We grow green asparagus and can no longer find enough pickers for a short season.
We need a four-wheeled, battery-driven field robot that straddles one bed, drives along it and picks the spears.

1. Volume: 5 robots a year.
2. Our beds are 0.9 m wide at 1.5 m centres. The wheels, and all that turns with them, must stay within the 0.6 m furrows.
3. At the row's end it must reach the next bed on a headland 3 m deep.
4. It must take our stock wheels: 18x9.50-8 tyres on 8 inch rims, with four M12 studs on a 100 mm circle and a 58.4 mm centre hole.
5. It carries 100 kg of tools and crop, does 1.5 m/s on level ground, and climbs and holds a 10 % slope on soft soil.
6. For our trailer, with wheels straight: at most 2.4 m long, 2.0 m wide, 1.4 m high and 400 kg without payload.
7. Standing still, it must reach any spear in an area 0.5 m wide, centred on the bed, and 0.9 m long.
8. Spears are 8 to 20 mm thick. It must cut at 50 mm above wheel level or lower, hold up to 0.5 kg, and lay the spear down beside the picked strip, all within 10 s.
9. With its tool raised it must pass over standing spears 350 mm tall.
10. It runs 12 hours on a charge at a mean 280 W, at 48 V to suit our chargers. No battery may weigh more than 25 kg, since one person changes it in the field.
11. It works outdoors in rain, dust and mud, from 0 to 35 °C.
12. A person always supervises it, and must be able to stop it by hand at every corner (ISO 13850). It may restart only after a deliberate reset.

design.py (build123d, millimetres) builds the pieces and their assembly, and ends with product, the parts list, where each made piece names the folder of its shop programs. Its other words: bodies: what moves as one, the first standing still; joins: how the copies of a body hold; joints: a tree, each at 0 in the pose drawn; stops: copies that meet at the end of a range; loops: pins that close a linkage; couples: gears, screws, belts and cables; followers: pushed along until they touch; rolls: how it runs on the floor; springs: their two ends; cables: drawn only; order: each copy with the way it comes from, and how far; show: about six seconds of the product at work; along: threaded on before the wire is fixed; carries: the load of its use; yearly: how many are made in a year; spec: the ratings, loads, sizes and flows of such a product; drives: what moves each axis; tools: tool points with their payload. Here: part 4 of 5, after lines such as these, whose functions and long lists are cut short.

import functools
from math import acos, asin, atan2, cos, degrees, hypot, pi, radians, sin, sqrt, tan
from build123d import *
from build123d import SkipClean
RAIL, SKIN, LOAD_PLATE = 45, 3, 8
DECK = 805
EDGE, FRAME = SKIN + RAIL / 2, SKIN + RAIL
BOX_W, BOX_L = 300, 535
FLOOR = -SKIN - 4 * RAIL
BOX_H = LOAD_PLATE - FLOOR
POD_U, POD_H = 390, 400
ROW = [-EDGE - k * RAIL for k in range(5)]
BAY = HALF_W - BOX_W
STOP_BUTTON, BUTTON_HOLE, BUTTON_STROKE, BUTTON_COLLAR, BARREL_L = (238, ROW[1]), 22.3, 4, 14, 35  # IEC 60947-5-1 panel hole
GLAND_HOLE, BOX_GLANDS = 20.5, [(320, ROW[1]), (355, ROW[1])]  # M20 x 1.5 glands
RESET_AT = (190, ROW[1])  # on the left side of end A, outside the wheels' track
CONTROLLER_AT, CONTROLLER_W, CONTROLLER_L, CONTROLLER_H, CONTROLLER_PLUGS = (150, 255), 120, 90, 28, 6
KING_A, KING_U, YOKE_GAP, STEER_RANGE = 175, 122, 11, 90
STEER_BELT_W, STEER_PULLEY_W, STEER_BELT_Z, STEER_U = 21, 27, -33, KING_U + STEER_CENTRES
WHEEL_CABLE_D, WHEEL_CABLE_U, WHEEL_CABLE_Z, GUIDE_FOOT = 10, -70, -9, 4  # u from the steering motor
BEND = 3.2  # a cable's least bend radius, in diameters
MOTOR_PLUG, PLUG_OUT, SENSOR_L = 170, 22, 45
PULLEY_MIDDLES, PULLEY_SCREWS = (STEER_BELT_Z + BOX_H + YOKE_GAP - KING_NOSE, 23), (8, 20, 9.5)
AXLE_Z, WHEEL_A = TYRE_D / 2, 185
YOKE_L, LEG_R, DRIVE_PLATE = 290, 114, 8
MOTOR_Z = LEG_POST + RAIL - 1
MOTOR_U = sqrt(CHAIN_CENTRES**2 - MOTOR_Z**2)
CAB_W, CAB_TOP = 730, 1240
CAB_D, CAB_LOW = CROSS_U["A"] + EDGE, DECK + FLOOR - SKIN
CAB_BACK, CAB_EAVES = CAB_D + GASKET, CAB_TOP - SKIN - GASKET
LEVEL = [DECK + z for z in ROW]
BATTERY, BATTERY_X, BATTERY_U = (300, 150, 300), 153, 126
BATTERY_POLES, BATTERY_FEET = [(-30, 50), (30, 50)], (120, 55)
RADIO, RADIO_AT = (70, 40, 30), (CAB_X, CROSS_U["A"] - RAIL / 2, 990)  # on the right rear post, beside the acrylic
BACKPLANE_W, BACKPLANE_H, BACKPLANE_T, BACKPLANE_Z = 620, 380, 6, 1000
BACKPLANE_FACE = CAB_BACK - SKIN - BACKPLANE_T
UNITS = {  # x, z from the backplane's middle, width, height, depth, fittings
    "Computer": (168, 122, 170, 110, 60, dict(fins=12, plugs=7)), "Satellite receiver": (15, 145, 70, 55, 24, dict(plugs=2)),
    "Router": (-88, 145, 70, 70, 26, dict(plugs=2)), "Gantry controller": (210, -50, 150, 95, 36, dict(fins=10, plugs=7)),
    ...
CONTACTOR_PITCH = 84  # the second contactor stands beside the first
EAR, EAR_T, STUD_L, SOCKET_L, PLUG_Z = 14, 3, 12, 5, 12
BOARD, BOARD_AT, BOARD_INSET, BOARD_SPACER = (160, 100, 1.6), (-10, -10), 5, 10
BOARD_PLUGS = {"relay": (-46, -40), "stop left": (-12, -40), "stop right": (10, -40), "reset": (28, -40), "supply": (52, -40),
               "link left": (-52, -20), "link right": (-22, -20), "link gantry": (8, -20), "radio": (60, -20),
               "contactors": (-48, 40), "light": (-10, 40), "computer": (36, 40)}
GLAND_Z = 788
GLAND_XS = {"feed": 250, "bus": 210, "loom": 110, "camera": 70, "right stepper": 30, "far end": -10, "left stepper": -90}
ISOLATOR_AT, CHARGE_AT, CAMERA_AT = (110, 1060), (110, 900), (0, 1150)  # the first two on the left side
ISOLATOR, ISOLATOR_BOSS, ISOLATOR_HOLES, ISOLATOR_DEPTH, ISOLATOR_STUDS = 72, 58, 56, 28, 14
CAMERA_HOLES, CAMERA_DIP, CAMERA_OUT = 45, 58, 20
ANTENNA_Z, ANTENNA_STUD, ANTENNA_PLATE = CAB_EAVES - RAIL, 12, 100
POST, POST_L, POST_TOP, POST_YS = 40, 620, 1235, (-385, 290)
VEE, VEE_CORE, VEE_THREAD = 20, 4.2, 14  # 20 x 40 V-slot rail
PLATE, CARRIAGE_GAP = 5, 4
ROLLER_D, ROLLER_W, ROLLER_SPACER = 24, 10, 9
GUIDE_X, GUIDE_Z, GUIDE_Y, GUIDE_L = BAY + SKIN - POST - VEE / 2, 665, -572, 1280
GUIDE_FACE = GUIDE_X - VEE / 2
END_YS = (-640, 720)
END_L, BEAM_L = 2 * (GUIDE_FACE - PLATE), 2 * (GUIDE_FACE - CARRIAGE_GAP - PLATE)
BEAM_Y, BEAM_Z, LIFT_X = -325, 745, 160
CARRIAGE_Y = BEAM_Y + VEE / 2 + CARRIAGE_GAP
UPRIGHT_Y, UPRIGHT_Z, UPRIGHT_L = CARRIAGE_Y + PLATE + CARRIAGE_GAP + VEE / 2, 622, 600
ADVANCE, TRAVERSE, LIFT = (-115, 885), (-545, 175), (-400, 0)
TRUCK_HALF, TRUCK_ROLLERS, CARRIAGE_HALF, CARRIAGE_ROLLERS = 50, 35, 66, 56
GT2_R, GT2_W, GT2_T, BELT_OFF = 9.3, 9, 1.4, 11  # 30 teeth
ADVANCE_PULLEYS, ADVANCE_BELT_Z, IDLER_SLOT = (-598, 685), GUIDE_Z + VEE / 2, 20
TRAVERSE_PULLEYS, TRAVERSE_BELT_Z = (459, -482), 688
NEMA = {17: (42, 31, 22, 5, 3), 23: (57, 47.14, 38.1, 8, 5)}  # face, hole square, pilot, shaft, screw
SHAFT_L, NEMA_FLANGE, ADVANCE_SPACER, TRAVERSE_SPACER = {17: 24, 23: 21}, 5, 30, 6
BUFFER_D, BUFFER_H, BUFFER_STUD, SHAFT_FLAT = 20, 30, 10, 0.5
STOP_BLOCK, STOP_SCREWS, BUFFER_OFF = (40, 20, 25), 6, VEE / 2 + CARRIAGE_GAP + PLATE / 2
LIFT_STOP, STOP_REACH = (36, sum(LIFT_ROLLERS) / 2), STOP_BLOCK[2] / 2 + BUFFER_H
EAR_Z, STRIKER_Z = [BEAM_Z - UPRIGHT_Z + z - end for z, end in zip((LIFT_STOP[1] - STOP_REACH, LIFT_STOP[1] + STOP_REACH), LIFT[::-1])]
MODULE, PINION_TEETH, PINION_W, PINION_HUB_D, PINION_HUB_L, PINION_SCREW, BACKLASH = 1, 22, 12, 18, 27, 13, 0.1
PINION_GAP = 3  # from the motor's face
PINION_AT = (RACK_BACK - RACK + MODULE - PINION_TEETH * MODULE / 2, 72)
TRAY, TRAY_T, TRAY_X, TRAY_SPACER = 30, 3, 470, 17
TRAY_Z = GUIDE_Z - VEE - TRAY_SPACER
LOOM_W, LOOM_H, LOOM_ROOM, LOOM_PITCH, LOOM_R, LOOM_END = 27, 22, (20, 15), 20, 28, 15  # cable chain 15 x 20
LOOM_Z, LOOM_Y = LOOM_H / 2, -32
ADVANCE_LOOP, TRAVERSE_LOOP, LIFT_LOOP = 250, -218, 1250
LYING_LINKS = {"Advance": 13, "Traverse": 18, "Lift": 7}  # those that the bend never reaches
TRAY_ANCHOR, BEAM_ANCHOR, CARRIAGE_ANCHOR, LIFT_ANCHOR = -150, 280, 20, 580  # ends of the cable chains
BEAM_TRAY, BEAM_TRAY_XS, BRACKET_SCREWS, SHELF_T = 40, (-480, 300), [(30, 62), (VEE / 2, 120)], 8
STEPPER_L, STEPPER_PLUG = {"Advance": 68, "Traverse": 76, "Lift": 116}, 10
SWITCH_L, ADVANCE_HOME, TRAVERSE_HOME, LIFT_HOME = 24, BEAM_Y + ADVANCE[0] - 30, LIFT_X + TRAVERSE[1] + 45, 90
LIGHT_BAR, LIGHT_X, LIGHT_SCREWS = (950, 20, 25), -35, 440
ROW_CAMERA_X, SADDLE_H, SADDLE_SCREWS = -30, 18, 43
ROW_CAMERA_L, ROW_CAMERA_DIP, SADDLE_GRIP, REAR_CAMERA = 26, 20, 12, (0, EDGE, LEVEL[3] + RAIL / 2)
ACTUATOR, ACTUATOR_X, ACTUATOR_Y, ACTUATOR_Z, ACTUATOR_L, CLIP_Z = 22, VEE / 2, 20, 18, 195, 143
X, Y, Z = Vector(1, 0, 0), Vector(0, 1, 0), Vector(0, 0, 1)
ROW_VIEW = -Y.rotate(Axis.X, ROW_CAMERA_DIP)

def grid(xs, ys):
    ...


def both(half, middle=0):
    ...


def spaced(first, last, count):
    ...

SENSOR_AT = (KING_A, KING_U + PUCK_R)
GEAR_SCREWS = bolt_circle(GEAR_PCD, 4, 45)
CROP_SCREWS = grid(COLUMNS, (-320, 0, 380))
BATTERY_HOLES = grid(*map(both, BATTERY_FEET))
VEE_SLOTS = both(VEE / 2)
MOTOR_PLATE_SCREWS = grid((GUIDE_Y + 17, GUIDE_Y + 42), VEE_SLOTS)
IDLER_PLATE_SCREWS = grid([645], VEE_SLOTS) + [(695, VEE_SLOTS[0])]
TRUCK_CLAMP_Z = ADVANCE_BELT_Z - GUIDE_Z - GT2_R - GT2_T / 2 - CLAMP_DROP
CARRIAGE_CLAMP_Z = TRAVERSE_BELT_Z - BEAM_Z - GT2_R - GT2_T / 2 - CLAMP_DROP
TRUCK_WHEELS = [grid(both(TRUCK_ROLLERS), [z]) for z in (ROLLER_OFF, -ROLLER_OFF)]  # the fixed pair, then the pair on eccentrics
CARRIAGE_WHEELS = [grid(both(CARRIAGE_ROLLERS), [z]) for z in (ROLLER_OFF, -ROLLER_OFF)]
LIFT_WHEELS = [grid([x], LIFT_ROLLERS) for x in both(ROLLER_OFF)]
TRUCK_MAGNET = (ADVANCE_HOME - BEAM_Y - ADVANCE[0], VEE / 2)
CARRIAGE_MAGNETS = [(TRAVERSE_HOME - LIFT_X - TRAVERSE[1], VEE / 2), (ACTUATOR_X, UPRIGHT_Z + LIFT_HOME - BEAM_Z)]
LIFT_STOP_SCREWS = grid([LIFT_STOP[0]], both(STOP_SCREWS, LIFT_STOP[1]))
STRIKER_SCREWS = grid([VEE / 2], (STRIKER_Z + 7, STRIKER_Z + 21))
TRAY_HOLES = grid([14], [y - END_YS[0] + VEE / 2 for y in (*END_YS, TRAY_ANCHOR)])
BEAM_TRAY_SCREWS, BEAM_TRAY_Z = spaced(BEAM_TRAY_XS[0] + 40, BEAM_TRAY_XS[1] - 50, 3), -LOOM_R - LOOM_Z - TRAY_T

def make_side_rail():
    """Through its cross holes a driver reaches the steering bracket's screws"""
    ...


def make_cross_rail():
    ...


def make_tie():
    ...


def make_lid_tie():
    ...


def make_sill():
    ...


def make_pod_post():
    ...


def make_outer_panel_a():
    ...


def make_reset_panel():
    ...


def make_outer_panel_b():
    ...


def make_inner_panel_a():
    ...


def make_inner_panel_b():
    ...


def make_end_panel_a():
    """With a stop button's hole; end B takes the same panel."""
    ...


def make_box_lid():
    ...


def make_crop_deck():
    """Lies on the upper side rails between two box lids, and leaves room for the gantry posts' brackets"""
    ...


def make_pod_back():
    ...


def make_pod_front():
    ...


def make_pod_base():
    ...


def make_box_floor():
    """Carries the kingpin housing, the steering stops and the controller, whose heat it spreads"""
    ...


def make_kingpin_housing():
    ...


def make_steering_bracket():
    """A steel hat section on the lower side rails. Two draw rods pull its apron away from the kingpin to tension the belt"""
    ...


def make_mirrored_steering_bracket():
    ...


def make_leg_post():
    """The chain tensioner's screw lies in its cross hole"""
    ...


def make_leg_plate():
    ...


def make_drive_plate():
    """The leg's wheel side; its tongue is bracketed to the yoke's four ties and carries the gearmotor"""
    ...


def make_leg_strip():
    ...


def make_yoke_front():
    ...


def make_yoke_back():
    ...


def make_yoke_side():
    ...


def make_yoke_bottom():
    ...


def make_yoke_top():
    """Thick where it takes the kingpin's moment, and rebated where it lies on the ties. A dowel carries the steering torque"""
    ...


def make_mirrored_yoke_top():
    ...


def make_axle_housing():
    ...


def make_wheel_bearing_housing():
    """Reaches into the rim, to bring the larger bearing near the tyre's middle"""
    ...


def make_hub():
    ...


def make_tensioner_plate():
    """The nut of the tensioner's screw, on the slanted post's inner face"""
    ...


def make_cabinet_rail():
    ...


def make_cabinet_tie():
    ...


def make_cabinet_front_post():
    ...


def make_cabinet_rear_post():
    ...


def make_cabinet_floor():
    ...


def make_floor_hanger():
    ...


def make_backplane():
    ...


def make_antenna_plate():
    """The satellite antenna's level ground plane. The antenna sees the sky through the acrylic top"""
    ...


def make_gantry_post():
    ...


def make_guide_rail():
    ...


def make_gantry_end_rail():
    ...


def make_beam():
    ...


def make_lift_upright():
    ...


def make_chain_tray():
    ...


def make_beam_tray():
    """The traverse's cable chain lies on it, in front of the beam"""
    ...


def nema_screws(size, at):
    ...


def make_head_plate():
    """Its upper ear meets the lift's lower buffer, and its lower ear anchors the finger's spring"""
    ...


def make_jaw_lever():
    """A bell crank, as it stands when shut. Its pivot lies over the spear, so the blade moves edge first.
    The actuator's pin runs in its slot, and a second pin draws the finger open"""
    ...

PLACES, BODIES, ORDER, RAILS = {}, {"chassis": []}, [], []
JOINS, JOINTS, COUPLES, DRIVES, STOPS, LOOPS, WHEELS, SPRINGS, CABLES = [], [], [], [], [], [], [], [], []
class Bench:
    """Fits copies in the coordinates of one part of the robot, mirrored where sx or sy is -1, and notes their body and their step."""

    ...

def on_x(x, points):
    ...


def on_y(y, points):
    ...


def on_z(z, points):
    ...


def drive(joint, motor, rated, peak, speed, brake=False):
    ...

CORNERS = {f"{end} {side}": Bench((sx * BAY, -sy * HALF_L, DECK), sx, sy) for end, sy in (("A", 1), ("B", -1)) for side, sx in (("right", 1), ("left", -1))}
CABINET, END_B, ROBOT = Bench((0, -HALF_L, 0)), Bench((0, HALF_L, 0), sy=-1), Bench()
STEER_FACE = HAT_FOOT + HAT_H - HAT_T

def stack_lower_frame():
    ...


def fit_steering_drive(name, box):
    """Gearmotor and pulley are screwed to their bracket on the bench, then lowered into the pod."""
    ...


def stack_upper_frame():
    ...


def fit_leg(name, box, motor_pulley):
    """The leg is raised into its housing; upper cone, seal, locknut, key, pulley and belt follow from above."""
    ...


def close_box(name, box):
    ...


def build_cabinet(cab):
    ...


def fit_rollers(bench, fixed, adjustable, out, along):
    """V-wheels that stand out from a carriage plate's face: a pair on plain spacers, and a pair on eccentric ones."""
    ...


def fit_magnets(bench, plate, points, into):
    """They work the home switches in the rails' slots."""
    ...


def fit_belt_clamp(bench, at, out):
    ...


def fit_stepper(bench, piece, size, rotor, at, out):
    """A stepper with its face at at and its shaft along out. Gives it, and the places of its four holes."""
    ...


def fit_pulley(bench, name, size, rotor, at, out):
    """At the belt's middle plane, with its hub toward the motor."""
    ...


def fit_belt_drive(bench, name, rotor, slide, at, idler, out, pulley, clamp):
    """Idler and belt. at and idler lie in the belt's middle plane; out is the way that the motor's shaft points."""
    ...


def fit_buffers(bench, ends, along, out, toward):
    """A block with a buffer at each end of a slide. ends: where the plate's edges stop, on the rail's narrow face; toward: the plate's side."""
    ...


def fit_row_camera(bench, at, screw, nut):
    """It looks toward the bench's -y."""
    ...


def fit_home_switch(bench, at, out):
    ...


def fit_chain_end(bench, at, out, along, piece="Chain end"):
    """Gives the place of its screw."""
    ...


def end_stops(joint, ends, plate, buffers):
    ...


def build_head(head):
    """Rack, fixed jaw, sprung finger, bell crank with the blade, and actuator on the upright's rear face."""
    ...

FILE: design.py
def build_beam(beam):
    """The beam with its carriage, lift and head; x from the robot's middle, y and z from the beam's."""
    face, back = CARRIAGE_Y - BEAM_Y, VEE / 2
    beam.joint("advance", "slide", "chassis", "beam", (0, 0, 0), Y, range=ADVANCE)
    beam.joint("traverse", "slide", "beam", "carriage", (LIFT_X, 0, 0), X, range=TRAVERSE)
    beam.joint("lift", "slide", "carriage", "lift", (LIFT_X, UPRIGHT_Y - BEAM_Y, 0), Z, range=LIFT)
    beam.rail("Beam", (-BEAM_L / 2, 0, 0), X, Z, x=Z)
    fit_home_switch(beam, (TRAVERSE_HOME, back, VEE / 2), Y)
    car = beam.shifted((LIFT_X, 0, 0), "carriage", aside=True)
    plate = car.put("Carriage plate", car.flat((0, face + PLATE / 2, 0), X, Z), Y)
    fit_magnets(car, plate, on_y(face, CARRIAGE_MAGNETS), Y)
    fit_rollers(car, *[on_y(face, pair) for pair in CARRIAGE_WHEELS], -Y, X)
    fit_rollers(car, *[on_y(face + PLATE, pair) for pair in LIFT_WHEELS], Y, Z)
    clamp, pinion_at = fit_belt_clamp(car, (0, face, CARRIAGE_CLAMP_Z), -Y), Vector(PINION_AT[0], face, PINION_AT[1])
    motor, holes = fit_stepper(car, "Lift stepper", 23, "lift shaft", pinion_at, Y)
    car.each("NEMA 23 screw", [p - Y * NEMA_FLANGE for p in holes], -Y, 130)
    drive("lift", motor, 90, 160, 800, brake=True)
    pinion = car.put("Lift pinion", car.at(pinion_at + Y * PINION_GAP, Y, Z), Y, 50, "lift shaft")
    car.each("Pulley set screw", [pinion_at + Y * (PINION_GAP + PINION_SCREW) + Z * (NEMA[23][3] / 2 - SHAFT_FLAT + 5)], Z, 15, "lift shaft")
    COUPLES.append({"follows": "lift shaft", "drive": "lift", "ratio": -degrees(2 / MODULE / PINION_TEETH), "between": [pinion, "Lift rack-1"]})
    (x, z), (_, height, length), seat = LIFT_STOP, STOP_BLOCK, face + PLATE + VEE / 2
    car.put("Lift stop block", car.flat((x + height / 2, seat, z - length / 2), Y, -X), Y)
    car.each("Gantry end screw", on_y(face, LIFT_STOP_SCREWS), -Y)
    for at, way, striker in zip(LIFT, (Z, -Z), ("Lift striker-1", "Head plate-1")):
        end_stops("lift", [at], striker, car.via(Y * 60).each("Buffer", [Vector(x, seat + BUFFER_OFF, z) + way * length / 2], way, BUFFER_STUD + 1))
    head = car.shifted((0, UPRIGHT_Y + VEE / 2 - BEAM_Y, UPRIGHT_Z - BEAM_Z), "lift")
    upright = head.shifted(aside=True)
    upright.rail("Lift upright", (0, -VEE / 2, 0), Z, Z)
    fit_home_switch(upright, (ACTUATOR_X, 0, LIFT_HOME), Y)
    head.bring("upright", upright, Z, 260)
    head.put("Lift striker", head.flat((0, PLATE / 2, 0), X, Z), Y)
    head.vee_bolt(on_y(PLATE, STRIKER_SCREWS), Y)
    build_head(head)
    head.vee_bolt(fit_chain_end(head, (ACTUATOR_X, 0, LIFT_ANCHOR), Y, Z), Y)
    car.put("Chain bracket", car.at((0, 0, 0)), -Y, 130)
    low, high = on_y(face - PLATE, BRACKET_SCREWS)
    car.each("Gantry screw", [low], -Y)
    car.each("Gantry end screw", fit_chain_end(car, high, -Y, Z, "Lift chain"), -Y)
    shelf = Vector(CARRIAGE_ANCHOR, LOOM_Y, LOOM_R + LOOM_Z)
    car.each("Rack screw", fit_chain_end(car, shelf, -Z, -X), -Z)
    car.each("Locknut M5", [shelf + Z * SHELF_T], Z)
    beam.bring("carriage", car, -X, 800)
    end_stops("traverse", TRAVERSE, plate, fit_buffers(beam, [(LIFT_X + end + k, 0, VEE) for end, k in zip(TRAVERSE, both(CARRIAGE_HALF))], X, Z, Y))
    (motor_x, idler_x), drop, line, seat = TRAVERSE_PULLEYS, TRAVERSE_BELT_Z - BEAM_Z, face - BELT_OFF, back + TRAVERSE_SPACER + PLATE
    mount, screws = beam.shifted(aside=True), grid(both(18, motor_x), VEE_SLOTS)
    motor, holes = fit_stepper(mount, "Traverse stepper", 23, "traverse shaft", (motor_x, seat, drop), -Y)
    pulley = fit_pulley(mount, "Traverse", 23, "traverse shaft", (motor_x, line, drop), -Y)
    mount.put("Traverse motor plate", beam.flat((motor_x, seat - PLATE / 2, 0), X, Z), -Y)
    mount.each("NEMA 23 screw", [p + Y * NEMA_FLANGE for p in holes], Y, 90)
    beam.each("Motor plate spacer", on_y(back, screws), Y)
    beam.bring("traverse motor", mount, Y, 40)
    beam.vee_bolt(on_y(seat, screws), Y, "Gantry end screw", PLATE + TRAVERSE_SPACER)
    drive("traverse", motor, 70, 120, 1400)
    beam.put("Traverse idler plate", beam.flat((idler_x, back + PLATE / 2, 0), X, Z), Y)
    beam.vee_bolt(on_y(back + PLATE, grid([idler_x], VEE_SLOTS)), Y)
    beam.each("Washer M5", [(idler_x, back, drop)], -Y)
    fit_belt_drive(beam, "Traverse", "traverse shaft", "traverse", (motor_x, line, drop), (idler_x, line, drop), -Y, pulley, clamp)
    beam.each("Idler bolt", [(idler_x, line - 6, drop)], -Y)
    beam.each("Locknut M5", [(idler_x, back + PLATE, drop)], Y)
    beam.put("Beam tray", beam.flat((BEAM_TRAY_XS[1], -back, BEAM_TRAY_Z), -Y, Z), -Y)
    beam.vee_bolt(on_y(-back - TRAY_T, grid(BEAM_TRAY_SCREWS, [-VEE / 2])), -Y, "Tray screw", TRAY_T)
    beam.each("Gantry end screw", fit_chain_end(beam, (BEAM_ANCHOR, LOOM_Y, BEAM_TRAY_Z + TRAY_T), Z, -X, "Traverse chain"), Z)
    beam.each("Locknut M5", [(BEAM_ANCHOR, LOOM_Y, BEAM_TRAY_Z)], -Z)
    beam.late_nuts([(TRAY_X, 0, VEE)], Z, X)
    beam.each("Gantry screw", fit_chain_end(beam, (TRAY_X, 0, VEE), Z, Y), Z)


def build_gantry():
    frame, clamps = ROBOT.shifted((0, 0, GUIDE_Z), aside=True), {}
    for side in (1, -1):
        inward = -X * side
        frame.rail("Guide rail", (side * GUIDE_X, GUIDE_Y, 0), Y, Z, x=Z)
        fit_home_switch(frame, (side * GUIDE_FACE, ADVANCE_HOME, VEE / 2), inward)
        truck = frame.shifted((side * BEAM_L / 2, BEAM_Y, 0), "beam", aside=True)
        plate = truck.put("Truck plate", truck.flat((side * PLATE / 2, 0, 0), Y, Z), inward)
        fit_magnets(truck, plate, on_x(0, [TRUCK_MAGNET]), -inward)
        fit_rollers(truck, *[on_x(side * PLATE, pair) for pair in TRUCK_WHEELS], -inward, Y)
        clamps[side] = fit_belt_clamp(truck, (0, 0, TRUCK_CLAMP_Z), inward)
        frame.bring(plate + " with its wheels", truck, -Y, 300)
        ends = [(side * GUIDE_X, BEAM_Y + end + k, -VEE) for end, k in zip(ADVANCE, both(TRUCK_HALF))]
        end_stops("advance", ADVANCE, plate, fit_buffers(frame, ends, Y, -Z, inward))
    beam = ROBOT.shifted((0, BEAM_Y, BEAM_Z), "beam", aside=True)
    build_beam(beam)
    frame.bring("beam", beam, Y, 130)
    for side in (1, -1):
        inward, seat = -X * side, side * (GUIDE_FACE - PLATE)
        frame.each("Gantry end screw", on_x(side * (BEAM_L / 2 + PLATE), grid([BEAM_Y], both(VEE / 2, BEAM_Z - GUIDE_Z))), -inward, body="beam")
        for piece in ("Advance motor plate", "Advance idler plate"):
            frame.put(piece, frame.flat((seat + side * PLATE / 2, 0, 0), Y, Z), inward, 20)
        frame.vee_bolt(on_x(seat, MOTOR_PLATE_SCREWS + IDLER_PLATE_SCREWS), inward)
        rotor, line = "advance shaft " + ("right" if side > 0 else "left"), side * (BEAM_L / 2 - BELT_OFF)
        at, idler = on_x(line, grid(ADVANCE_PULLEYS, [VEE / 2]))
        mount = frame.shifted(aside=True)
        motor, holes = fit_stepper(mount, "Advance stepper", 17, rotor, (seat - side * ADVANCE_SPACER, *at[1:]), -inward)
        pulley = fit_pulley(mount, "Advance", 17, rotor, at, -inward)
        mount.each("Motor spacer", holes, -inward)
        frame.bring(motor[0] + " with its pulley", mount, inward, 40)
        frame.each("NEMA 17 screw", [p - inward * (ADVANCE_SPACER + PLATE) for p in holes], -inward)
        frame.each("Wheel spacer", [(seat, *idler[1:])], inward)
        fit_belt_drive(frame, "Advance", rotor, "advance", at, idler, -inward, pulley, clamps[side])
        frame.vee_bolt([Vector(idler) + inward * 6], inward, "Gantry bolt", PLATE + ROLLER_SPACER + 12)
    # Two steppers, one at each guide rail, give this force together, and each homes on its own switch; only the left one is named
    drive("advance", motor, 60, 100, 600)
    for y in END_YS:
        frame.rail("Gantry end rail", (-END_L / 2, y, 0), X, -Z, x=Z)
    for side in (1, -1):
        frame.each("Gantry end screw", on_x(side * GUIDE_FACE, grid(END_YS, VEE_SLOTS)), X * side)
    tray = TRAY_Z - GUIDE_Z
    frame.each("Tray spacer", [(TRAY_X, y, -VEE) for y in END_YS], -Z)
    frame.put("Chain tray", frame.at((TRAY_X - TRAY_HOLES[0][0], END_YS[0] - VEE / 2, tray), Y, X), -Z)
    frame.vee_bolt([(TRAY_X, y, tray - TRAY_T) for y in END_YS], -Z, "Idler bolt", TRAY_T + TRAY_SPACER)
    frame.each("Gantry end screw", fit_chain_end(frame, (TRAY_X, TRAY_ANCHOR, tray), Z, Y, "Advance chain"), Z)
    frame.each("Locknut M5", [(TRAY_X, TRAY_ANCHOR, tray - TRAY_T)], -Z)
    frame.put("Light bar", frame.at((LIGHT_X, END_YS[1], -VEE), -Z), -Z)
    frame.vee_bolt([(x, END_YS[1], -VEE - PLATE) for x in both(LIGHT_SCREWS, LIGHT_X)], -Z)
    fit_row_camera(frame, (ROW_CAMERA_X, END_YS[1], VEE), "Gantry screw", "V-slot nut")
    fit_row_camera(END_B, REAR_CAMERA, "Gantry end screw", "T-nut M5")
    for side, y in grid((1, -1), POST_YS):
        ROBOT.rail("Gantry post", (side * (BAY + SKIN - POST / 2), y, POST_TOP - POST_L), Z, Z, 250)
        ROBOT.gusset((side * (BAY + SKIN), y, DECK - SKIN), X * side, Z)
    ROBOT.bring("gantry", frame, -Z, 650)
    for side in (1, -1):
        ROBOT.bolt("Gantry bolt", on_x(side * GUIDE_FACE, grid(POST_YS, [GUIDE_Z])), -X * side, VEE, "T-nut M5")


def fit_crop_decks():
    for side in (1, -1):
        deck = Bench((side * BAY, 0, DECK), side)
        deck.put("Crop deck", deck.flat((0, 0, -SKIN / 2), X, Y), Z)
        deck.bolt("Panel screw", on_z(0, CROP_SCREWS), Z, SKIN)


stack_lower_frame()
motor_pulleys = {name: fit_steering_drive(name, box) for name, box in CORNERS.items()}
stack_upper_frame()
for corner in CORNERS.items():
    fit_leg(*corner, motor_pulleys[corner[0]])
    close_box(*corner)
build_cabinet(CABINET)
build_gantry()
fit_crop_decks()


# ---------------------------------------------------------------- cables
PLUS, MINUS, SIGNAL = "red rubber", "black rubber", "grey rubber"
SLOT_BED = EDGE + 15.5  # a cable's middle in a rail's slot
PLUS_LAYER, MINUS_LAYER, FEED_LAYER, SIGNAL_LAYER = 210, 220, 228, 235  # u of the wiring between the packs and the units


def route(bench, *corners, body=None, swept=False):
    """Corners of a cable's way; swept ones are rounded as widely as their legs allow."""
    return [(body or bench.body, bench.point(p), swept) for p in corners]


def legs_of(way):
    return [second[1] - first[1] for first, second in zip(way, way[1:])]


def beside(way, offset):
    """The way of one cable in a bundle, given its offset at the start."""
    offset, legs, moved = Vector(offset), [leg.normalized() for leg in legs_of(way)], []
    for (body, p, swept), before, after in zip(way, legs[:1] + legs, legs + legs[-1:]):
        offset -= before * (offset.dot(before + after) / before.dot(before + after))
        moved.append((body, p + offset, swept))
    return moved


def cable(d, way, finish=MINUS):
    legs = legs_of(way)
    through = [[*way[0][:2], legs[0].normalized()]]
    for (body, p, swept), before, after in zip(way[1:], legs, legs[1:]):
        back = min(before.length, after.length) / 2 if swept else BEND * d * tan(radians(before.get_angle(after)) / 2)
        for leg, reach in ((before.normalized(), -back), (after.normalized(), back)):
            if (p + leg * reach - through[-1][1]).length > 1:
                through.append([body, p + leg * reach, leg])
    CABLES.append({"d": d, "finish": finish, "through": through + [[*way[-1][:2], legs[-1].normalized()]]})


def controller_plug(box, k, *onward):
    """A corner controller's plugs: 0 steering, 1 feed, 2 link in, 3 link out, 4 wheel, 5 sensor."""
    a = spaced(*both(CONTROLLER_W / 2 - 15, CONTROLLER_AT[0]), CONTROLLER_PLUGS)[k]
    return route(box, *[(a, u, FLOOR + PLUG_Z) for u in (CONTROLLER_AT[1] + CONTROLLER_L / 2 + SOCKET_L, onward[0])], *onward[1:])


def wire_corner(name, box):
    plug_a, sensor_top = KING_A - 30 - PLUG_OUT, SENSOR_L - BOX_H - 1
    cable(8, controller_plug(box, 0, POD_U - 20, (plug_a, STEER_U, FLOOR + PLUG_Z), (plug_a, STEER_U, STEER_FACE - MOTOR_PLUG)))
    leg, riser = box.shifted((0, KING_U, AXLE_Z - DECK), "leg " + name), STEER_U + WHEEL_CABLE_U
    # Loose, finely stranded cores in a braided sleeve take the kingpin's twist; drawn as one cable
    cable(WHEEL_CABLE_D, controller_plug(box, 4, 315, (KING_A, riser, FLOOR + PLUG_Z), (KING_A, riser, WHEEL_CABLE_Z), (KING_A, KING_U, WHEEL_CABLE_Z))
          + route(leg, (KING_A, 0, MOTOR_Z), (FRAME + DRIVE_PLATE + MOTOR_PLUG, MOTOR_U - 40 - PLUG_OUT, MOTOR_Z)))
    cable(4, controller_plug(box, 5, 330, (195, 330, sensor_top + 22), (*SENSOR_AT, sensor_top + 22), (*SENSOR_AT, sensor_top)), SIGNAL)


def wire_side(near, far):
    """The link and the stop circuit go on to end B in the slots of the upper side rails."""
    link = (3, 334, (159, 334, -58), (100, 334, -58), (72, 352, ROW[0]), (SLOT_BED, 405, ROW[0]))
    cable(6, controller_plug(near, *link) + controller_plug(far, *link)[::-1])
    a, z = STOP_BUTTON[0] + 4, STOP_BUTTON[1]
    stop = [(a, BARREL_L, z), (a, 60, z), (a + 2, 72, ROW[0]), (BOX_W - SLOT_BED, 105, ROW[0])]
    cable(5, route(near, *stop) + route(far, *stop)[::-1], SIGNAL)


# A terminal in the cabinet is its way as far as the room before the backplane, where patch() joins two of them.
def plug(name, k, aside=0, drop=48):
    x, z, width, height, _, fittings = UNITS[name]
    x, z = spaced(*both(width / 2 - 15, x), fittings["plugs"])[k] + aside, BACKPLANE_Z + z - height / 2 - SOCKET_L
    return route(CABINET, *[(x, BACKPLANE_FACE - PLUG_Z, z - down) for down in (0, drop)])


def stud(name, k, aside=0):
    x, z, width, _, depth, fittings = UNITS[name]
    return route(CABINET, (spaced(*both(width / 2 - 12, x), fittings["studs"])[k] + aside, BACKPLANE_FACE - depth - STUD_L, BACKPLANE_Z + z))


def board_plug(name, aside=0):
    x, z = BOARD_PLUGS[name]
    return route(CABINET, (BOARD_AT[0] + x + aside, BACKPLANE_FACE - BOARD_SPACER - BOARD[2], BACKPLANE_Z + BOARD_AT[1] + z))


def gland(x):
    return route(CABINET, (x, CAB_BACK, GLAND_Z))


def before_backplane(terminal, u):
    return route(CABINET, (terminal[-1][1].X, u, terminal[-1][1].Z))


def patch(d, first, second, u=SIGNAL_LAYER, finish=MINUS):
    cable(d, first + before_backplane(first, u) + before_backplane(second, u) + second[::-1], finish)


def wire_power():
    """The 50 mm2 leads have lugs that lie flat on their studs."""
    top = CAB_LOW + SKIN + BATTERY[2] + STUD_L
    for side in (-1, 1):
        minus, plus = [route(CABINET, (side * BATTERY_X + x, BATTERY_U + u, top)) for x, u in BATTERY_POLES]
        patch(10, minus, stud("Minus bus bar", 0 if side < 0 else 5), MINUS_LAYER)
        patch(10, plus, stud("Main fuse", 1), PLUS_LAYER, PLUS)
    x, (u, z) = SKIN - CAB_W / 2 + ISOLATOR_DEPTH + STUD_L, ISOLATOR_AT
    feed, load = [route(CABINET, (x, u, level)) for level in both(ISOLATOR_STUDS, z)]
    for switch, end in ((feed, stud("Main fuse", 0)), (load, stud("Contactor", 0))):
        cable(13, switch + route(CABINET, (x - 2, MINUS_LAYER - 4, end[0][1].Z)) + end, PLUS)
    cable(13, stud("Contactor", 1) + stud("Contactor", 0, CONTACTOR_PITCH), PLUS)
    out = stud("Contactor", 1, CONTACTOR_PITCH)
    cable(13, out + route(ROBOT, out[0][1] - Z * 110) + stud("Plus bus bar", 4), PLUS)
    patch(5, load, stud("Fuse block", 0), FEED_LAYER, PLUS)
    for name, source, drop in (("Converter 12 V", stud("Fuse block", 1), 20), ("Converter 24 V", stud("Fuse block", 2), 20), ("Gantry controller", stud("Plus bus bar", 5), 40)):
        patch(3, source, plug(name, 0, -3, drop), SIGNAL_LAYER, PLUS)
        patch(3, stud("Minus bus bar", 4), plug(name, 0, 3, drop), FEED_LAYER)
    x, (u, z) = BARREL_L - CAB_W / 2, CHARGE_AT
    for level, end, finish in zip(both(4, z), (stud("Minus bus bar", 0), stud("Fuse block", 3)), (MINUS, PLUS)):
        patch(4, route(CABINET, (x, u, level), (x + 16, u, level)), end, FEED_LAYER, finish)


def wire_cabinet():
    signals = [(plug("Converter 12 V", 1, -3, 20), plug("Computer", 0)), (plug("Converter 12 V", 1, 3, 20), plug("Router", 0)),
               (plug("Computer", 1), plug("Router", 1)), (plug("Computer", 2), plug("Satellite receiver", 1)), (plug("Computer", 3), board_plug("computer")),
               (plug("Converter 24 V", 1, drop=20), board_plug("supply")), (board_plug("link gantry"), plug("Gantry controller", 1))]
    for k, aside in enumerate(both(8)):
        signals += [(board_plug("relay", aside), plug("Safety relay", k, drop=25)), (board_plug("contactors", aside), plug("Contactor", 0, k * CONTACTOR_PITCH, 25)),
                    (board_plug("contactors", aside + 4), plug("Contactor", 1, k * CONTACTOR_PITCH, 18))]
    for first, second in signals:
        patch(4, first, second, finish=SIGNAL)
    antenna = route(CABINET, *[(0, CAB_D / 2, ANTENNA_Z - ANTENNA_STUD - down) for down in (0, 15)])
    patch(3, antenna, plug("Satellite receiver", 0))
    radio, (x, u, z) = board_plug("radio"), RADIO_AT
    socket = route(CABINET, (x - RADIO[1] / 2 - SOCKET_L, u - PLUG_Z, z - RADIO[0] / 2 + 15))
    cable(5, radio + before_backplane(radio, u - PLUG_Z) + socket, SIGNAL)


def wire_end_box(name, box):
    """The feeds of this side's two corners, the link and the stop circuit cross from the cabinet through glands."""
    side, far, ((bus_u, z), (feed_u, _)) = box.sx, CORNERS["B " + name], BOX_GLANDS
    x, onward = side * GLAND_XS["feed"], [(80, 385, ROW[2]), (SLOT_BED, 460, ROW[2])]
    feed = gland(x) + route(CABINET, (x, feed_u, GLAND_Z), (side * 350, feed_u, GLAND_Z), (side * 480, feed_u, LEVEL[1])) + route(box, (30, feed_u, z))
    tails = (controller_plug(box, 1, 340, (95, feed_u, z))[::-1], route(box, (75, feed_u, z), *onward) + controller_plug(far, 1, 335, *onward)[::-1])
    for k, (tail, dz) in enumerate(zip(tails, (2.6, -2.6)), 1 + side):
        for bar, dx, finish in (("Plus bus bar", 2.6, PLUS), ("Minus bus bar", -2.6, MINUS)):
            patch(5, stud(bar, k), beside(beside(feed, Z * dz) + tail, X * dx)[::-1], FEED_LAYER + dx, finish)
    x, a = side * GLAND_XS["bus"], STOP_BUTTON[0] - 4
    bus = gland(x) + route(CABINET, (x, bus_u + 20, GLAND_Z), (side * 280, bus_u + 20, LEVEL[1]), (side * 450, bus_u, LEVEL[1])) + route(box, (40, bus_u, z))
    under_rail = [(80, bus_u, z), (80, 300, ROW[2]), (80, 215, ROW[2])]
    leads = [(6, "link " + name, (-3.2, 0, 0), controller_plug(box, 2, bus_u + 8, (141, bus_u, z))[::-1]),
             (5, "stop " + name, (2.6, 0, 2.4), route(box, *under_rail, (80, 60, z), (a, 60, z), (a, BARREL_L, z)))]
    if side < 0:
        u = RESET_AT[0]
        leads += [(4, "reset", (2.6, 0, -2.4), route(box, *[(a - 8, u, z) for a, u, z in under_rail], (130, u, z), (BOX_W - BARREL_L, u, z)))]
    for d, socket, offset, tail in leads:
        patch(d, board_plug(socket), (beside(bus, offset) + tail)[::-1], FEED_LAYER)


def wire_gantry_frame():
    y, z, end = ADVANCE_PULLEYS[0], ADVANCE_BELT_Z + NEMA[17][0] / 2 + 6.5, END_YS[1]
    plug_x, slot, switch = GUIDE_FACE - PLATE - ADVANCE_SPACER - STEPPER_L["Advance"] + 1, GUIDE_FACE + 3, ADVANCE_HOME - SWITCH_L / 2
    for k, side, x in ((2, -1, GLAND_XS["left stepper"]), (3, 1, GLAND_XS["right stepper"])):
        patch(6, plug("Gantry controller", k), route(ROBOT, (side * plug_x, y, z), (x, y, z), (x, y, GLAND_Z)) + gland(x), MINUS_LAYER)
        cable(2.5, route(Bench(sx=side), *on_z(ADVANCE_BELT_Z, [(slot, switch), (slot, switch - 10), (slot - 13, switch - 30)]),
                         *on_z(z, [(slot - 13, switch - 55), (plug_x + 5, y + 35), (plug_x + 5, y + 8)])))
    tray, low, x = TRAY_X - TRAY_HOLES[0][0] - 3, TRAY_Z - 3, GLAND_XS["far end"]
    lamp_end, tail = LIGHT_X + LIGHT_BAR[0] / 2 - 15, Z * SADDLE_H + ROW_VIEW * (SADDLE_GRIP / 2 - ROW_CAMERA_L)

    def along_tray(dx, z):
        return route(ROBOT, (tray, end - 80, z), (tray, y - 15, z), (x + dx, y - 15, z), (x + dx, y - 15, GLAND_Z)) + gland(x + dx)

    patch(4, board_plug("light"), route(ROBOT, (lamp_end, end - VEE / 2, low), (lamp_end, end - 40, low)) + along_tray(4.5, low))
    for k, (bench, at) in enumerate(((ROBOT, (ROW_CAMERA_X, end, GUIDE_Z + VEE)), (END_B, REAR_CAMERA))):
        start, behind, under = Vector(at) + tail, end + 40 + 5 * k, low - 12 - 5 * k
        camera = route(bench, start, start + Vector(0, 20, -8)) + route(ROBOT, (tray, behind, GUIDE_Z + 35), (tray, behind, under), (tray, end - 40, under))
        patch(4, plug("Computer", 4 + k), camera + along_tray(-4.5 * k, under + 6), FEED_LAYER)
    x, z = GLAND_XS["camera"], CAMERA_AT[1]
    outside = route(CABINET, (45, CAB_BACK + 24, z), (x, CAB_BACK + 24, z), (x, CAB_BACK + 45, GLAND_Z))
    patch(6, plug("Computer", 6), outside + gland(x), FEED_LAYER)


def wire_carriage():
    """Three leads go through the advance's cable chain, two through the traverse's and one through the lift's."""
    beam, car = ROBOT.shifted((0, BEAM_Y, BEAM_Z), "beam"), ROBOT.shifted((LIFT_X, BEAM_Y, BEAM_Z), "carriage")
    head, crest = ROBOT.shifted((LIFT_X, UPRIGHT_Y + VEE / 2, UPRIGHT_Z), "lift"), LIFT_LOOP - BEAM_Z
    x, low, high, rise = GLAND_XS["loom"], TRAY_Z + LOOM_Z, VEE + LOOM_Z, CARRIAGE_Y - BEAM_Y - PLATE - LOOM_Z
    lying = {axis: LOOM_END + links * LOOM_PITCH for axis, links in LYING_LINKS.items()}
    loops = [route(ROBOT, (TRAY_X, TRAY_ANCHOR + lying["Advance"], low)) + route(ROBOT, (TRAY_X, ADVANCE_LOOP, low), swept=True)
             + route(beam, (TRAY_X, ADVANCE_LOOP - BEAM_Y, high), swept=True) + route(beam, (TRAY_X, LOOM_END, high)),
             route(beam, (BEAM_ANCHOR - lying["Traverse"], LOOM_Y, -LOOM_R)) + route(beam, (TRAVERSE_LOOP, LOOM_Y, -LOOM_R), swept=True)
             + route(car, (TRAVERSE_LOOP - LIFT_X, LOOM_Y, LOOM_R), swept=True) + route(car, (CARRIAGE_ANCHOR - LOOM_END, LOOM_Y, LOOM_R)),
             route(car, (ACTUATOR_X, rise, BRACKET_SCREWS[1][1] + lying["Lift"])) + route(car, (ACTUATOR_X, rise, crest), swept=True)
             + route(head, (ACTUATOR_X, LOOM_Z, LIFT_LOOP - UPRIGHT_Z), swept=True) + route(head, (ACTUATOR_X, LOOM_Z, LIFT_ANCHOR + LOOM_END))]
    # Each chain bends in one plane. The links that roll through its bend are drawn as a round sleeve
    for loop in loops:
        cable(LOOM_H, loop, "black plastic")
    entry = gland(x) + route(ROBOT, (x, -590, GLAND_Z))
    advance = route(ROBOT, (TRAY_X, -480, low)) + loops[0] + route(beam, (TRAY_X, -16, high))
    traverse = advance + route(beam, (TRAY_X, -65, high), (410, -65, high), (345, LOOM_Y, -LOOM_R)) + loops[1] + route(car, (CARRIAGE_ANCHOR + 16, LOOM_Y, LOOM_R))
    lift = traverse + route(car, (56, LOOM_Y, LOOM_R), (56, LOOM_Y, 72), (ACTUATOR_X, rise, 80)) + loops[2] + route(head, (ACTUATOR_X, LOOM_Z, LIFT_ANCHOR - 16))
    plug_z, turn, top = NEMA[23][0] / 2 + STEPPER_PLUG, STRIKER_Z - 5, ACTUATOR_Z + ACTUATOR_L
    traverse_plug = (TRAVERSE_PULLEYS[0] - 3, VEE / 2 + TRAVERSE_SPACER + PLATE + STEPPER_L["Traverse"] - 6)
    lift_plug, motor_top, home = (PINION_AT[0], CARRIAGE_Y - BEAM_Y + 6 - STEPPER_L["Lift"]), TRAVERSE_BELT_Z - BEAM_Z + plug_z, ACTUATOR_X + 7
    leads = [
        (6, (-3.2, 0, 0), -6.5, advance, route(beam, (TRAY_X - 6.5, -45, high), (450, -45, 72), (traverse_plug[0] - 6, traverse_plug[1], 62), (*traverse_plug, motor_top))),
        (6, (3.2, 0, 0), 6.5, traverse, route(car, (66, LOOM_Y - 6.5, LOOM_R), (66, -60, 135), (*lift_plug, 135), (*lift_plug, PINION_AT[1] + plug_z))),
        (4, (0, 0, 4.2), 0, lift, route(head, *on_x(ACTUATOR_X, [(LOOM_Z, turn), (-3.6, turn - 30), (-3.6, top + 70), (ACTUATOR_Y + 3, top + 25), (ACTUATOR_Y + 3, top)])))]
    for k, (d, offset, lane, loom, tail) in enumerate(leads, 4):
        patch(d, plug("Gantry controller", k), (beside(entry, offset) + beside(loom, X * lane) + tail)[::-1], MINUS_LAYER + lane)
    x, y = traverse_plug[0] - 4, traverse_plug[1]
    cable(2.5, route(beam, *on_z(VEE / 2, [(TRAVERSE_HOME + SWITCH_L / 2, 7), (414, 7), (424, 26), (x, y)]), (x, y, motor_top)))
    cable(2.5, route(head, (ACTUATOR_X, -3, LIFT_HOME + SWITCH_L / 2), (ACTUATOR_X, -3, top - 35), (ACTUATOR_X, 3, top - 20),
                     *on_x(home, [(3, top), (3, top + 22), (ACTUATOR_Y + 5, top + 22), (ACTUATOR_Y + 5, top)])))


for corner in CORNERS.items():
    wire_corner(*corner)
for hand in ("right", "left"):
    wire_side(CORNERS["A " + hand], CORNERS["B " + hand])
    wire_end_box(hand, CORNERS["A " + hand])
wire_power()
wire_cabinet()
wire_gantry_frame()
wire_carriage()


# ---------------------------------------------------------------- pieces
PROFILE, SHEET, BILLET, A2 = "aluminium 6063-T6", "aluminium 5052-H32", "aluminium 6061-T6", "stainless steel 304"
BLACK, RED, STAINLESS = "#18181a anodised", "#d01a1e plastic", "stainless steel"
WHEEL = "wheel with knobby tyre 18x9.50-8 and valve, 4 x 100"
TAPER_BEARING = "taper roller bearing 32008, 40 x 68 x 19"
WHEEL_BEARING = "ball bearing 6207-2RS, 35 x 72 x 17"
WHEEL_MOTOR = "brushless gear motor 48 V 500 W 3000 rpm, planetary 25:1, with encoder and 3.2 N m brake"
STEERING_MOTOR = "servo gearmotor 48 V 400 W 3000 rpm, planetary 50:1, with encoder"
ADVANCE_MOTOR = "closed-loop stepper motor NEMA 17, 48 V 2 A, 0.5 N m, with encoder"
TRAVERSE_MOTOR = "closed-loop stepper motor NEMA 23, 48 V 4 A, 1.2 N m, with encoder"
LIFT_MOTOR = "closed-loop stepper motor NEMA 23, 48 V 5 A, 2 N m, with encoder and 1.5 N m brake"
GRIP_ACTUATOR = "linear actuator 24 V 12 W 200 N, self-locking, with potentiometer"
STOP_SWITCH = "emergency stop switch 22 mm 24 V, latching, two break contacts"


def made(name, material, finish):
    return {"folder": name.lower().replace(" ", "_"), "material": material, "finish": finish}


def standard(code):
    """Screws without a locknut get thread lock, or a nylon patch next to acrylic; only the most loaded ones say so in their names"""
    return {"bought": code, "finish": STAINLESS}


def bought(name, material, finish, grams, threads=()):
    return {"bought": name, "material": material, "finish": finish, "grams": grams, "threads": threads}


def thread(d, pitch, start, end, at=(0, 0), male=False):
    return {"male": male, "d": d, "pitch": pitch, "from": [*at, start], "to": [*at, end]}


def cross_thread(d, pitch, start, end, z):
    return {"male": False, "d": d, "pitch": pitch, "from": [end, 0, z], "to": [start, 0, z]}


MADE = [
    (PROFILE, "aluminium", ["Side rail", "Cross rail", "Tie", "Lid tie", "Sill", "Pod post", "Leg post", "Cabinet rail", "Cabinet tie",
        "Cabinet front post", "Cabinet rear post", "Guide rail", "Chain tray"]),
    (PROFILE, BLACK, ["Gantry post", "Gantry end rail", "Beam", "Beam tray", "Lift upright"]),
    (SHEET, "aluminium", ["Outer panel A", "Outer panel B", "Inner panel A", "Inner panel B", "Reset panel", "End panel A", "Box lid", "Pod back",
        "Pod front", "Pod base", "Crop deck", "Leg plate", "Leg strip", "Yoke front", "Yoke back", "Yoke side",
        "Yoke bottom", "Cabinet floor", "Floor hanger", "Backplane", "Antenna plate"]),
    (BILLET, "aluminium", ["Box floor", "Yoke top", "Mirrored yoke top", "Drive plate", "Tensioner plate", "Kingpin housing", "Axle housing",
        "Wheel bearing housing", "Hub", "Head plate", "Jaw lever", "Finger"]),
    ("mild steel S235", "zinc steel", ["Steering bracket", "Mirrored steering bracket"]),
    (BILLET, BLACK, ["Advance motor plate", "Advance idler plate", "Truck plate", "Traverse motor plate", "Traverse idler plate", "Carriage plate",
        "Stop block", "Lift stop block", "Lift striker"]),
    ("acrylic", RED, ["Cabinet front", "Cabinet side", "Cabinet top"]),
    (SHEET, "#d01a1e paint", ["Cabinet back", "Switch panel"]),
    ("alloy steel 42CrMo4", "zinc steel", ["Kingpin", "Axle"]),
    ("stainless steel 303", STAINLESS, ["Steering stop", "Axle spacer", "Axle sleeve", "Seal ring", "Kingpin ring", "Lift pinion"]),
    ("PA12", "#34363a plastic", ["Leg foot"]),
    ("phosphor bronze", "bronze", ["Pivot bush"]),
    ("PA12", "black plastic", ["Chain tensioner", "Cable guide", "Belt clamp", "Chain bracket", "Actuator clip", "Camera saddle", "Camera hood"]),
    ("PA12", "grey plastic", ["Jaw", "Blade holder"]),
    ("foam", "black rubber", ["Jaw pad", "Front gasket", "Back gasket", "Top gasket", "Slot plug"]),
    ("stainless steel 420", STAINLESS, ["Blade"]),
    ("FR4", "green plastic", ["Safety board"]),
]
PIECES = {name: made(name, material, finish) for material, finish, names in MADE for name in names} | {
    "Panel screw": standard("ISO7380 M8x12"),
    "Plate screw": standard("ISO7380 M8x16"),
    "Housing bolt": standard("ISO7380 M8x20"),
    "Long housing bolt": standard("ISO7380 M8x25"),
    "Flange screw, thread lock": standard("ISO10642 M8x20"),
    "Hub screw, thread lock": standard("ISO4017 M12x30"),
    "Gantry screw": standard("ISO7380 M5x10"),
    "Tray screw": standard("ISO7380 M5x8"),
    "Gantry end screw": standard("ISO7380 M5x16"),
    "Rack screw": standard("ISO7380 M5x20"),
    "Idler bolt": standard("ISO7380 M5x25"),
    "Gantry bolt": standard("ISO7380 M5x30"),
    "Wheel bolt": standard("ISO7380 M5x35"),
    "Camera screw": standard("ISO7380 M4x10"),
    "Hood screw": standard("ISO7380 M4x16"),
    "Unit screw": standard("ISO7380 M4x8"),
    "NEMA 23 screw": standard("ISO4762 M5x10"),
    "NEMA 17 screw": standard("ISO4762 M3x40"),
    "Board screw": standard("ISO7380 M3x16"),
    "Housing screw, thread lock": standard("ISO4762 M8x20"),
    "Gearbox screw, thread lock": standard("ISO4762 M6x16"),
    "Tensioner screw, thread lock": standard("ISO4026 M8x45"),
    "Tensioner bolt, thread lock": standard("ISO7380 M8x45"),
    "Stop screw, thread lock": standard("ISO10642 M8x16"),
    "Hub set screw": standard("ISO4026 M6x6"),
    "Pulley set screw": standard("ISO4026 M4x5"),
    "Switch set screw": standard("ISO4026 M3x5"),
    "Blade screw": standard("TAPPING 2.9x9.5"),
    "Wheel stud, thread lock": standard("ISO4017 M12x30"),
    "Wheel nut": standard("ISO4032 M12"),
    "Locknut M8": standard("ISO7040 M8"),
    "Locknut M5": standard("ISO7040 M5"),
    "Locknut M4": standard("ISO10511 M4"),
    "Sensor nut": standard("ISO4035 M12x1"),
    "Washer M5": standard("ISO7089 M5"),
    "Washer M8": standard("ISO7089 M8"),
    "Nut M8": standard("ISO4032 M8"),
    "Draw rod": standard("ROD M8x140"),
    "Kingpin dowel": standard("ISO2338 8x20"),
    "Crank pin": bought("half-length grooved pin ISO 8745, 5 x 20", A2, STAINLESS, 3),
    "Home magnet": {"bought": "MAGNET 10x5"},
    "Foot insert": {"bought": "INSERT M8x12"},
    "Jaw insert": {"bought": "INSERT M5x8"},
    "Rail end screw": bought("button head screw ISO 7380 M12 x 25, A2", A2, STAINLESS, 33, [thread(12, 1.75, 0, -25, male=True)]),
    "Black rail end screw": bought("button head screw ISO 7380 M12 x 25, 10.9, black zinc", "bolt steel 23MnB4", "blackened steel", 33, [thread(12, 1.75, 0, -25, male=True)]),
    "T-nut M8": bought("T-slot nut M8 with spring ball, slot 10", "steel C45", "zinc steel", 12, [thread(8, 1.25, -0.5, -8.5)]),
    "T-nut M5": bought("T-slot nut M5 with spring ball, slot 10", "steel C45", "zinc steel", 14, [thread(5, 0.8, -0.5, -8.5)]),
    "T-nut M4": bought("T-slot nut M4 with spring ball, slot 10", "steel C45", "zinc steel", 14, [thread(4, 0.7, -0.5, -8.5)]),
    "V-slot nut": bought("T-slot nut M5, slot 6", "steel C45", "zinc steel", 2, [thread(5, 0.8, -0.8, -4.8)]),
    "Gusset": bought("die-cast corner bracket 40 x 40, slot 10", "aluminium A380", "aluminium", 48),
    "Grease nipple": bought("grease nipple DIN 71412 A M6", A2, STAINLESS, 3, [thread(6, 1, 0, -5.5, male=True)]),
    "Hub washer": bought("large washer ISO 7094 size 12", A2, STAINLESS, 43),
    "Axle shim": bought("shim rings DIN 988, 35 x 45, as a pack of 0.5 to 1.5", "steel C45", "steel", 4.9),
    "Eccentric spacer": bought("eccentric spacer for V-wheels, 10 across flats, 9 long", A2, STAINLESS, 5),
    "Large washer": bought("large washer ISO 7093 size 5", A2, STAINLESS, 1.5),
    "Board spacer": bought("spacer 3.2 x 6 x 10", BILLET, "aluminium", 0.5),
    "Tensioner spacer": bought("spacer 8.4 x 16 x 35", BILLET, "aluminium", 14),
    "Axle locknut": bought("self-locking slotted nut KM5, M25 x 1.5", "steel C45", "zinc steel", 28, [thread(25, 1.5, 0, 7)]),
    "Kingpin locknut": bought("self-locking slotted nut KM8, M40 x 1.5", "steel C45", "zinc steel", 85, [thread(40, 1.5, 0, 9)]),
    "Sprocket key": bought("parallel key DIN 6885 B 10 x 8 x 28", "steel C45", "steel", 18),
    "Hub key": bought("parallel key DIN 6885 A 8 x 7 x 50", A2, STAINLESS, 21),
    "Kingpin key": bought("parallel key DIN 6885 B 10 x 8 x 36", "steel C45", "steel", 23),
    "Axle bearing outer ring": {"bought": "BEARING 6205"},
    "Axle bearing inner ring": {"bought": "BEARING 6205"},
    "Wheel bearing outer ring": bought(WHEEL_BEARING, "bearing steel 100Cr6", "steel", 195),
    "Wheel bearing inner ring": bought(WHEEL_BEARING, "bearing steel 100Cr6", "steel", 95),
    "Kingpin bearing cup": bought(TAPER_BEARING, "bearing steel 100Cr6", "steel", 90),
    "Kingpin bearing cone": bought(TAPER_BEARING, "bearing steel 100Cr6", "steel", 185),
    "Axle seal": bought("radial shaft seal 32 x 42 x 4", "rubber NBR", "black rubber", 5),
    "Wheel seal": bought("radial shaft seal DIN 3760 42 x 62 x 7", "rubber NBR", "black rubber", 19),
    "Kingpin seal": bought("radial shaft seal DIN 3760 50 x 68 x 8", "rubber NBR", "black rubber", 22),

    "Wheel gearmotor": bought(WHEEL_MOTOR, BILLET, "dark grey paint", 5100, [thread(6, 1, 0, -14, at) for at in GEAR_SCREWS]),
    "Wheel gearmotor shaft": bought(WHEEL_MOTOR, "steel C45", "steel", 200),
    "Steering gearmotor": bought(STEERING_MOTOR, BILLET, "dark grey paint", 3700, [thread(6, 1, 0, -14, at) for at in GEAR_SCREWS]),
    "Steering gearmotor shaft": bought(STEERING_MOTOR, "steel C45", "steel", 200),
    "Axle sprocket": bought("sprocket 08B-1, 26 teeth, bore 35 with keyway", "steel C45", "steel", 720),
    "Motor sprocket": bought("sprocket 08B-1, 14 teeth, bore 20 with keyway", "steel C45", "steel", 220, [cross_thread(6, 1, 12.8, 19, 19)]),
    "Drive chain": bought("roller chain 08B-1, 70 links", "steel C45", "blackened steel", 620),
    "Kingpin pulley": bought("timing pulley 48-8M-21, bore 38 with keyway", "steel C45", "blackened steel", 1450, [cross_thread(6, 1, 22.3, 30, PULLEY_SCREWS[0])]),
    "Steering motor pulley": bought("timing pulley 22-8M-21, bore 20 with keyway", "steel C45", "blackened steel", 490, [cross_thread(6, 1, 12.8, 19, PULLEY_SCREWS[1])]),
    "Steering belt": bought("toothed belt 896-8M-21, carbon cord", "rubber CR", "black rubber", 100),
    "Tyre": bought(WHEEL, "rubber NR", "black rubber", 5000),
    "Rim": bought(WHEEL, "steel DC01", "silver paint", 3000),
    "Tyre valve": bought(WHEEL, "rubber EPDM", "black rubber", 10),
    "Advance stepper": bought(ADVANCE_MOTOR, BILLET, "black paint", 450, [thread(3, 0.5, 0, -7, at) for at in nema_screws(17, (0, 0))]),
    "Advance stepper shaft": bought(ADVANCE_MOTOR, A2, "steel", 7),
    "Traverse stepper": bought(TRAVERSE_MOTOR, BILLET, "black paint", 820),
    "Traverse stepper shaft": bought(TRAVERSE_MOTOR, A2, "steel", 20),
    "Lift stepper": bought(LIFT_MOTOR, BILLET, "black paint", 1450),
    "Lift stepper shaft": bought(LIFT_MOTOR, A2, "steel", 20),
    "Advance pulley": bought("timing pulley GT2, 30 teeth, bore 5", BILLET, "aluminium", 12, [cross_thread(4, 0.7, 2.5, 9, PULLEY_SCREWS[2])]),
    "Traverse pulley": bought("timing pulley GT2, 30 teeth, bore 8", BILLET, "aluminium", 11, [cross_thread(4, 0.7, 4, 9, PULLEY_SCREWS[2])]),
    "Belt idler": bought("idler GT2, 30 teeth, on two ball bearings", BILLET, "aluminium", 14),
    "Advance belt": bought("toothed belt GT2, 9 wide, 2626 long", "rubber CR", "black rubber", 32),
    "Traverse belt": bought("toothed belt GT2, 9 wide, 1930 long", "rubber CR", "black rubber", 24),
    "V-wheel": bought("V-wheel 24 x 10 on two 625 bearings", "acetal (POM)", "black plastic", 14),
    "Wheel spacer": bought("spacer 5 x 9 x 9", BILLET, "aluminium", 1),
    "Tray spacer": bought("spacer 5 x 10 x 17", BILLET, "aluminium", 2.7),
    "Motor spacer": bought("spacer 3.2 x 7 x 30", BILLET, "aluminium", 2.5),
    "Motor plate spacer": bought("spacer 5 x 10 x 6", BILLET, "aluminium", 1),
    "Chain end": bought("end bracket for a cable chain 15 x 20", "PA6", "black plastic", 9),
    "Advance chain": bought("cable chain 15 x 20, R63, 1020 long, with its fixed end", "PA6", "black plastic", 300),
    "Traverse chain": bought("cable chain 15 x 20, R28, 900 long, with its fixed end", "PA6", "black plastic", 270),
    "Lift chain": bought("cable chain 15 x 20, R28, 440 long, with its fixed end", "PA6", "black plastic", 130),
    "Buffer": bought("solid rubber buffer 20 x 30 with steel end plates and M6 stud", "rubber NR", "black rubber", 20, [thread(6, 1, 0, -BUFFER_STUD, male=True)]),
    "Spring post": bought("spring anchor post M5, groove at 8", A2, STAINLESS, 3, [thread(5, 0.8, 0, -4.5, male=True)]),
    "Long spring post": bought("spring anchor post M5, groove at 14", A2, STAINLESS, 5, [thread(5, 0.8, 0, -4.5, male=True)]),
    "Finger spring": bought("extension spring 1.4 x 12 x 54, free length 54, 1.2 N/mm", "stainless steel 301", STAINLESS, 11),
    "Home switch": bought("magnetic slot sensor 24 V, 3 mT", "PA6", "black plastic", 5, [thread(3, 0.5, -0.8, -4.8)]),
    "Lift rack": bought("gear rack module 1, 15 x 15, drilled", "acetal (POM)", "black plastic", 125),
    "Grip actuator": bought(GRIP_ACTUATOR, BILLET, "grey paint", 170),
    "Grip actuator rod": bought(GRIP_ACTUATOR, BILLET, "aluminium", 30),
    "Battery": bought("lithium-ion battery (NMC) 48 V 60 Ah, 100 A for 30 s, with BMS protection and thermistor", A2, STAINLESS, 24000, [thread(8, 1.25, 0, 12, at) for at in BATTERY_HOLES]),
    "Motor controller": bought("two-channel brushless controller 60 V 2 x 30 A with CAN, 24 V logic supply, two torque-off inputs and a brake output that drops with them", BILLET, "dark grey paint", 450),
    "Computer": bought("fanless vision computer 12 V 40 W with CAN, Ethernet and watchdog contact", BILLET, "dark grey paint", 1400),
    "Satellite receiver": bought("RTK receiver with inertial sensor, USB 5 V 1.5 W", "ABS", "blue plastic", 120),
    "Satellite antenna": bought("multi-band helical GNSS antenna, through-hole mount M20", "PC", "white plastic", 60, [thread(20, 1.5, 0, -ANTENNA_STUD, male=True)]),
    "Router": bought("wireless router 12 V 5 W", "ABS", "grey plastic", 130),
    "Gantry controller": bought("four-axis closed-loop stepper driver 48 V 4 x 5 A with CAN, enable inputs and a 24 V supply for logic, brake, actuator and switches", BILLET, "dark grey paint", 520),
    "Converter 12 V": bought("DC converter 48 V to 12 V 8 A, fused", BILLET, "aluminium", 260),
    "Converter 24 V": bought("DC converter 48 V to 24 V 6 A, fused", BILLET, "aluminium", 420),
    "Contactor": bought("sealed contactor 48 V 200 A with 24 V 6 W coil, mirror contact and precharge", "PBT-GF30 V0", "black plastic", 450),
    "Safety relay": bought("two-channel safety relay 24 V 2 W with force-guided contacts, monitored reset and feedback loop", "PBT-GF30 V0", "yellow plastic", 190),
    "Radio receiver": bought("safety radio receiver 24 V 3 W with two force-guided contacts, and its hand-held hold-to-run switch", "PBT-GF30 V0", "yellow plastic", 200),
    "Main fuse": bought("fuse 58 V 200 A in holder", "PBT-GF30 V0", "black plastic", 70),
    "Fuse block": bought("fuse block 58 V with fuses of 5 A, 5 A and 20 A", "PBT-GF30 V0", "black plastic", 60),
    "Plus bus bar": bought("fused bus bar 250 A with fuses of 4 x 50 A and 15 A, six studs", "PBT-GF30 V0", "red plastic", 150),
    "Minus bus bar": bought("bus bar 250 A, six studs", "PBT-GF30 V0", "black plastic", 150),
    "Emergency stop button": bought(STOP_SWITCH, "PA6", "yellow plastic", 45, [thread(22, 1.5, 0, -BARREL_L, male=True)]),
    "Emergency stop mushroom": bought(STOP_SWITCH, "PA6", "#f0402a plastic", 15),
    "Isolator": bought("sealed battery isolator switch 48 V 300 A", "PA6", "black plastic", 200),
    "Reset button": bought("push button 22 mm 24 V, one make contact", "PA6", "blue plastic", 35, [thread(22, 1.5, 0, -BARREL_L, male=True)]),
    "Charge socket": bought("charging socket 58 V 20 A with cap", "PA6", "black plastic", 40, [thread(22, 1.5, 0, -BARREL_L, male=True)]),
    "Panel nut": bought("panel nut M22 x 1.5", "PA6", "black plastic", 2, [thread(22, 1.5, 0, 5)]),
    "Cable gland": bought("cable gland M20 x 1.5", "PA6", "black plastic", 10, [thread(20, 1.5, 0, -11, male=True)]),
    "Gland nut": bought("gland nut M20 x 1.5", "PA6", "black plastic", 2, [thread(20, 1.5, 0, 5)]),
    "Window seal": bought("self-adhesive closed-cell EPDM strip 3 x 2, 140 long", "foam", "black rubber", 0.2),
    "Lower window seal": bought("self-adhesive closed-cell EPDM strip 3 x 2, 90 long", "foam", "black rubber", 0.1),
    "Steering home sensor": bought("inductive sensor M12 x 1, 24 V, 4 mm range", A2, STAINLESS, 25, [thread(12, 1, 0, SENSOR_L, male=True)]),
    "Depth camera": bought("colour and depth camera, USB 5 V 3 W", BILLET, "aluminium", 75, [thread(4, 0.7, 0, 8, (x, 0)) for x in both(CAMERA_HOLES / 2)]),
    "Row camera": bought("barrel camera M20 x 1.5, USB 5 V 1 W", BILLET, "aluminium", 30, [thread(20, 1.5, 0, -ROW_CAMERA_L, male=True)]),
    "Light bar": bought("LED light bar 24 V 15 W", PROFILE, "aluminium", 450),
}


def copies(name, piece):
    return [place * piece for place in PLACES[name]]


if __name__ == "__main__":
    assembly = Compound(children=[
        *copies("Side rail", make_side_rail()),  # Side rail
        *copies("Cross rail", make_cross_rail()),  # Cross rail
        *copies("Tie", make_tie()),  # Tie
        *copies("Lid tie", make_lid_tie()),  # Lid tie
        *copies("Sill", make_sill()),  # Sill
        *copies("Pod post", make_pod_post()),  # Pod post
        *copies("Leg post", make_leg_post()),  # Leg post
        *copies("Cabinet rail", make_cabinet_rail()),  # Cabinet rail
        *copies("Cabinet tie", make_cabinet_tie()),  # Cabinet tie
        *copies("Cabinet front post", make_cabinet_front_post()),  # Cabinet front post
        *copies("Cabinet rear post", make_cabinet_rear_post()),  # Cabinet rear post
        *copies("Guide rail", make_guide_rail()),  # Guide rail
        *copies("Chain tray", make_chain_tray()),  # Chain tray
        *copies("Gantry post", make_gantry_post()),  # Gantry post
        *copies("Gantry end rail", make_gantry_end_rail()),  # Gantry end rail
        *copies("Beam", make_beam()),  # Beam
        *copies("Beam tray", make_beam_tray()),  # Beam tray
        *copies("Lift upright", make_lift_upright()),  # Lift upright
        *copies("Outer panel A", make_outer_panel_a()),  # Outer panel A
        *copies("Outer panel B", make_outer_panel_b()),  # Outer panel B
        *copies("Inner panel A", make_inner_panel_a()),  # Inner panel A
        *copies("Inner panel B", make_inner_panel_b()),  # Inner panel B
        *copies("End panel A", make_end_panel_a()),  # End panel A
        *copies("Reset panel", make_reset_panel()),  # Reset panel
        *copies("Box lid", make_box_lid()),  # Box lid
        *copies("Crop deck", make_crop_deck()),  # Crop deck
        *copies("Pod back", make_pod_back()),  # Pod back
        *copies("Pod front", make_pod_front()),  # Pod front
        *copies("Pod base", make_pod_base()),  # Pod base
        *copies("Steering bracket", make_steering_bracket()),  # Steering bracket
        *copies("Mirrored steering bracket", make_mirrored_steering_bracket()),  # Mirrored steering bracket
        *copies("Leg plate", make_leg_plate()),  # Leg plate
        *copies("Leg strip", make_leg_strip()),  # Leg strip
        *copies("Yoke front", make_yoke_front()),  # Yoke front
        *copies("Yoke back", make_yoke_back()),  # Yoke back
        *copies("Yoke side", make_yoke_side()),  # Yoke side
        *copies("Yoke bottom", make_yoke_bottom()),  # Yoke bottom
        *copies("Cabinet floor", make_cabinet_floor()),  # Cabinet floor
        *copies("Floor hanger", make_floor_hanger()),  # Floor hanger
        *copies("Backplane", make_backplane()),  # Backplane
        *copies("Antenna plate", make_antenna_plate()),  # Antenna plate
        *copies("Box floor", make_box_floor()),  # Box floor
        *copies("Yoke top", make_yoke_top()),  # Yoke top
        *copies("Mirrored yoke top", make_mirrored_yoke_top()),  # Mirrored yoke top
        *copies("Drive plate", make_drive_plate()),  # Drive plate
        *copies("Tensioner plate", make_tensioner_plate()),  # Tensioner plate
        *copies("Kingpin housing", make_kingpin_housing()),  # Kingpin housing
        *copies("Axle housing", make_axle_housing()),  # Axle housing
        *copies("Wheel bearing housing", make_wheel_bearing_housing()),  # Wheel bearing housing
        *copies("Hub", make_hub()),  # Hub
        *copies("Head plate", make_head_plate()),  # Head plate
        *copies("Jaw lever", make_jaw_lever()),  # Jaw lever
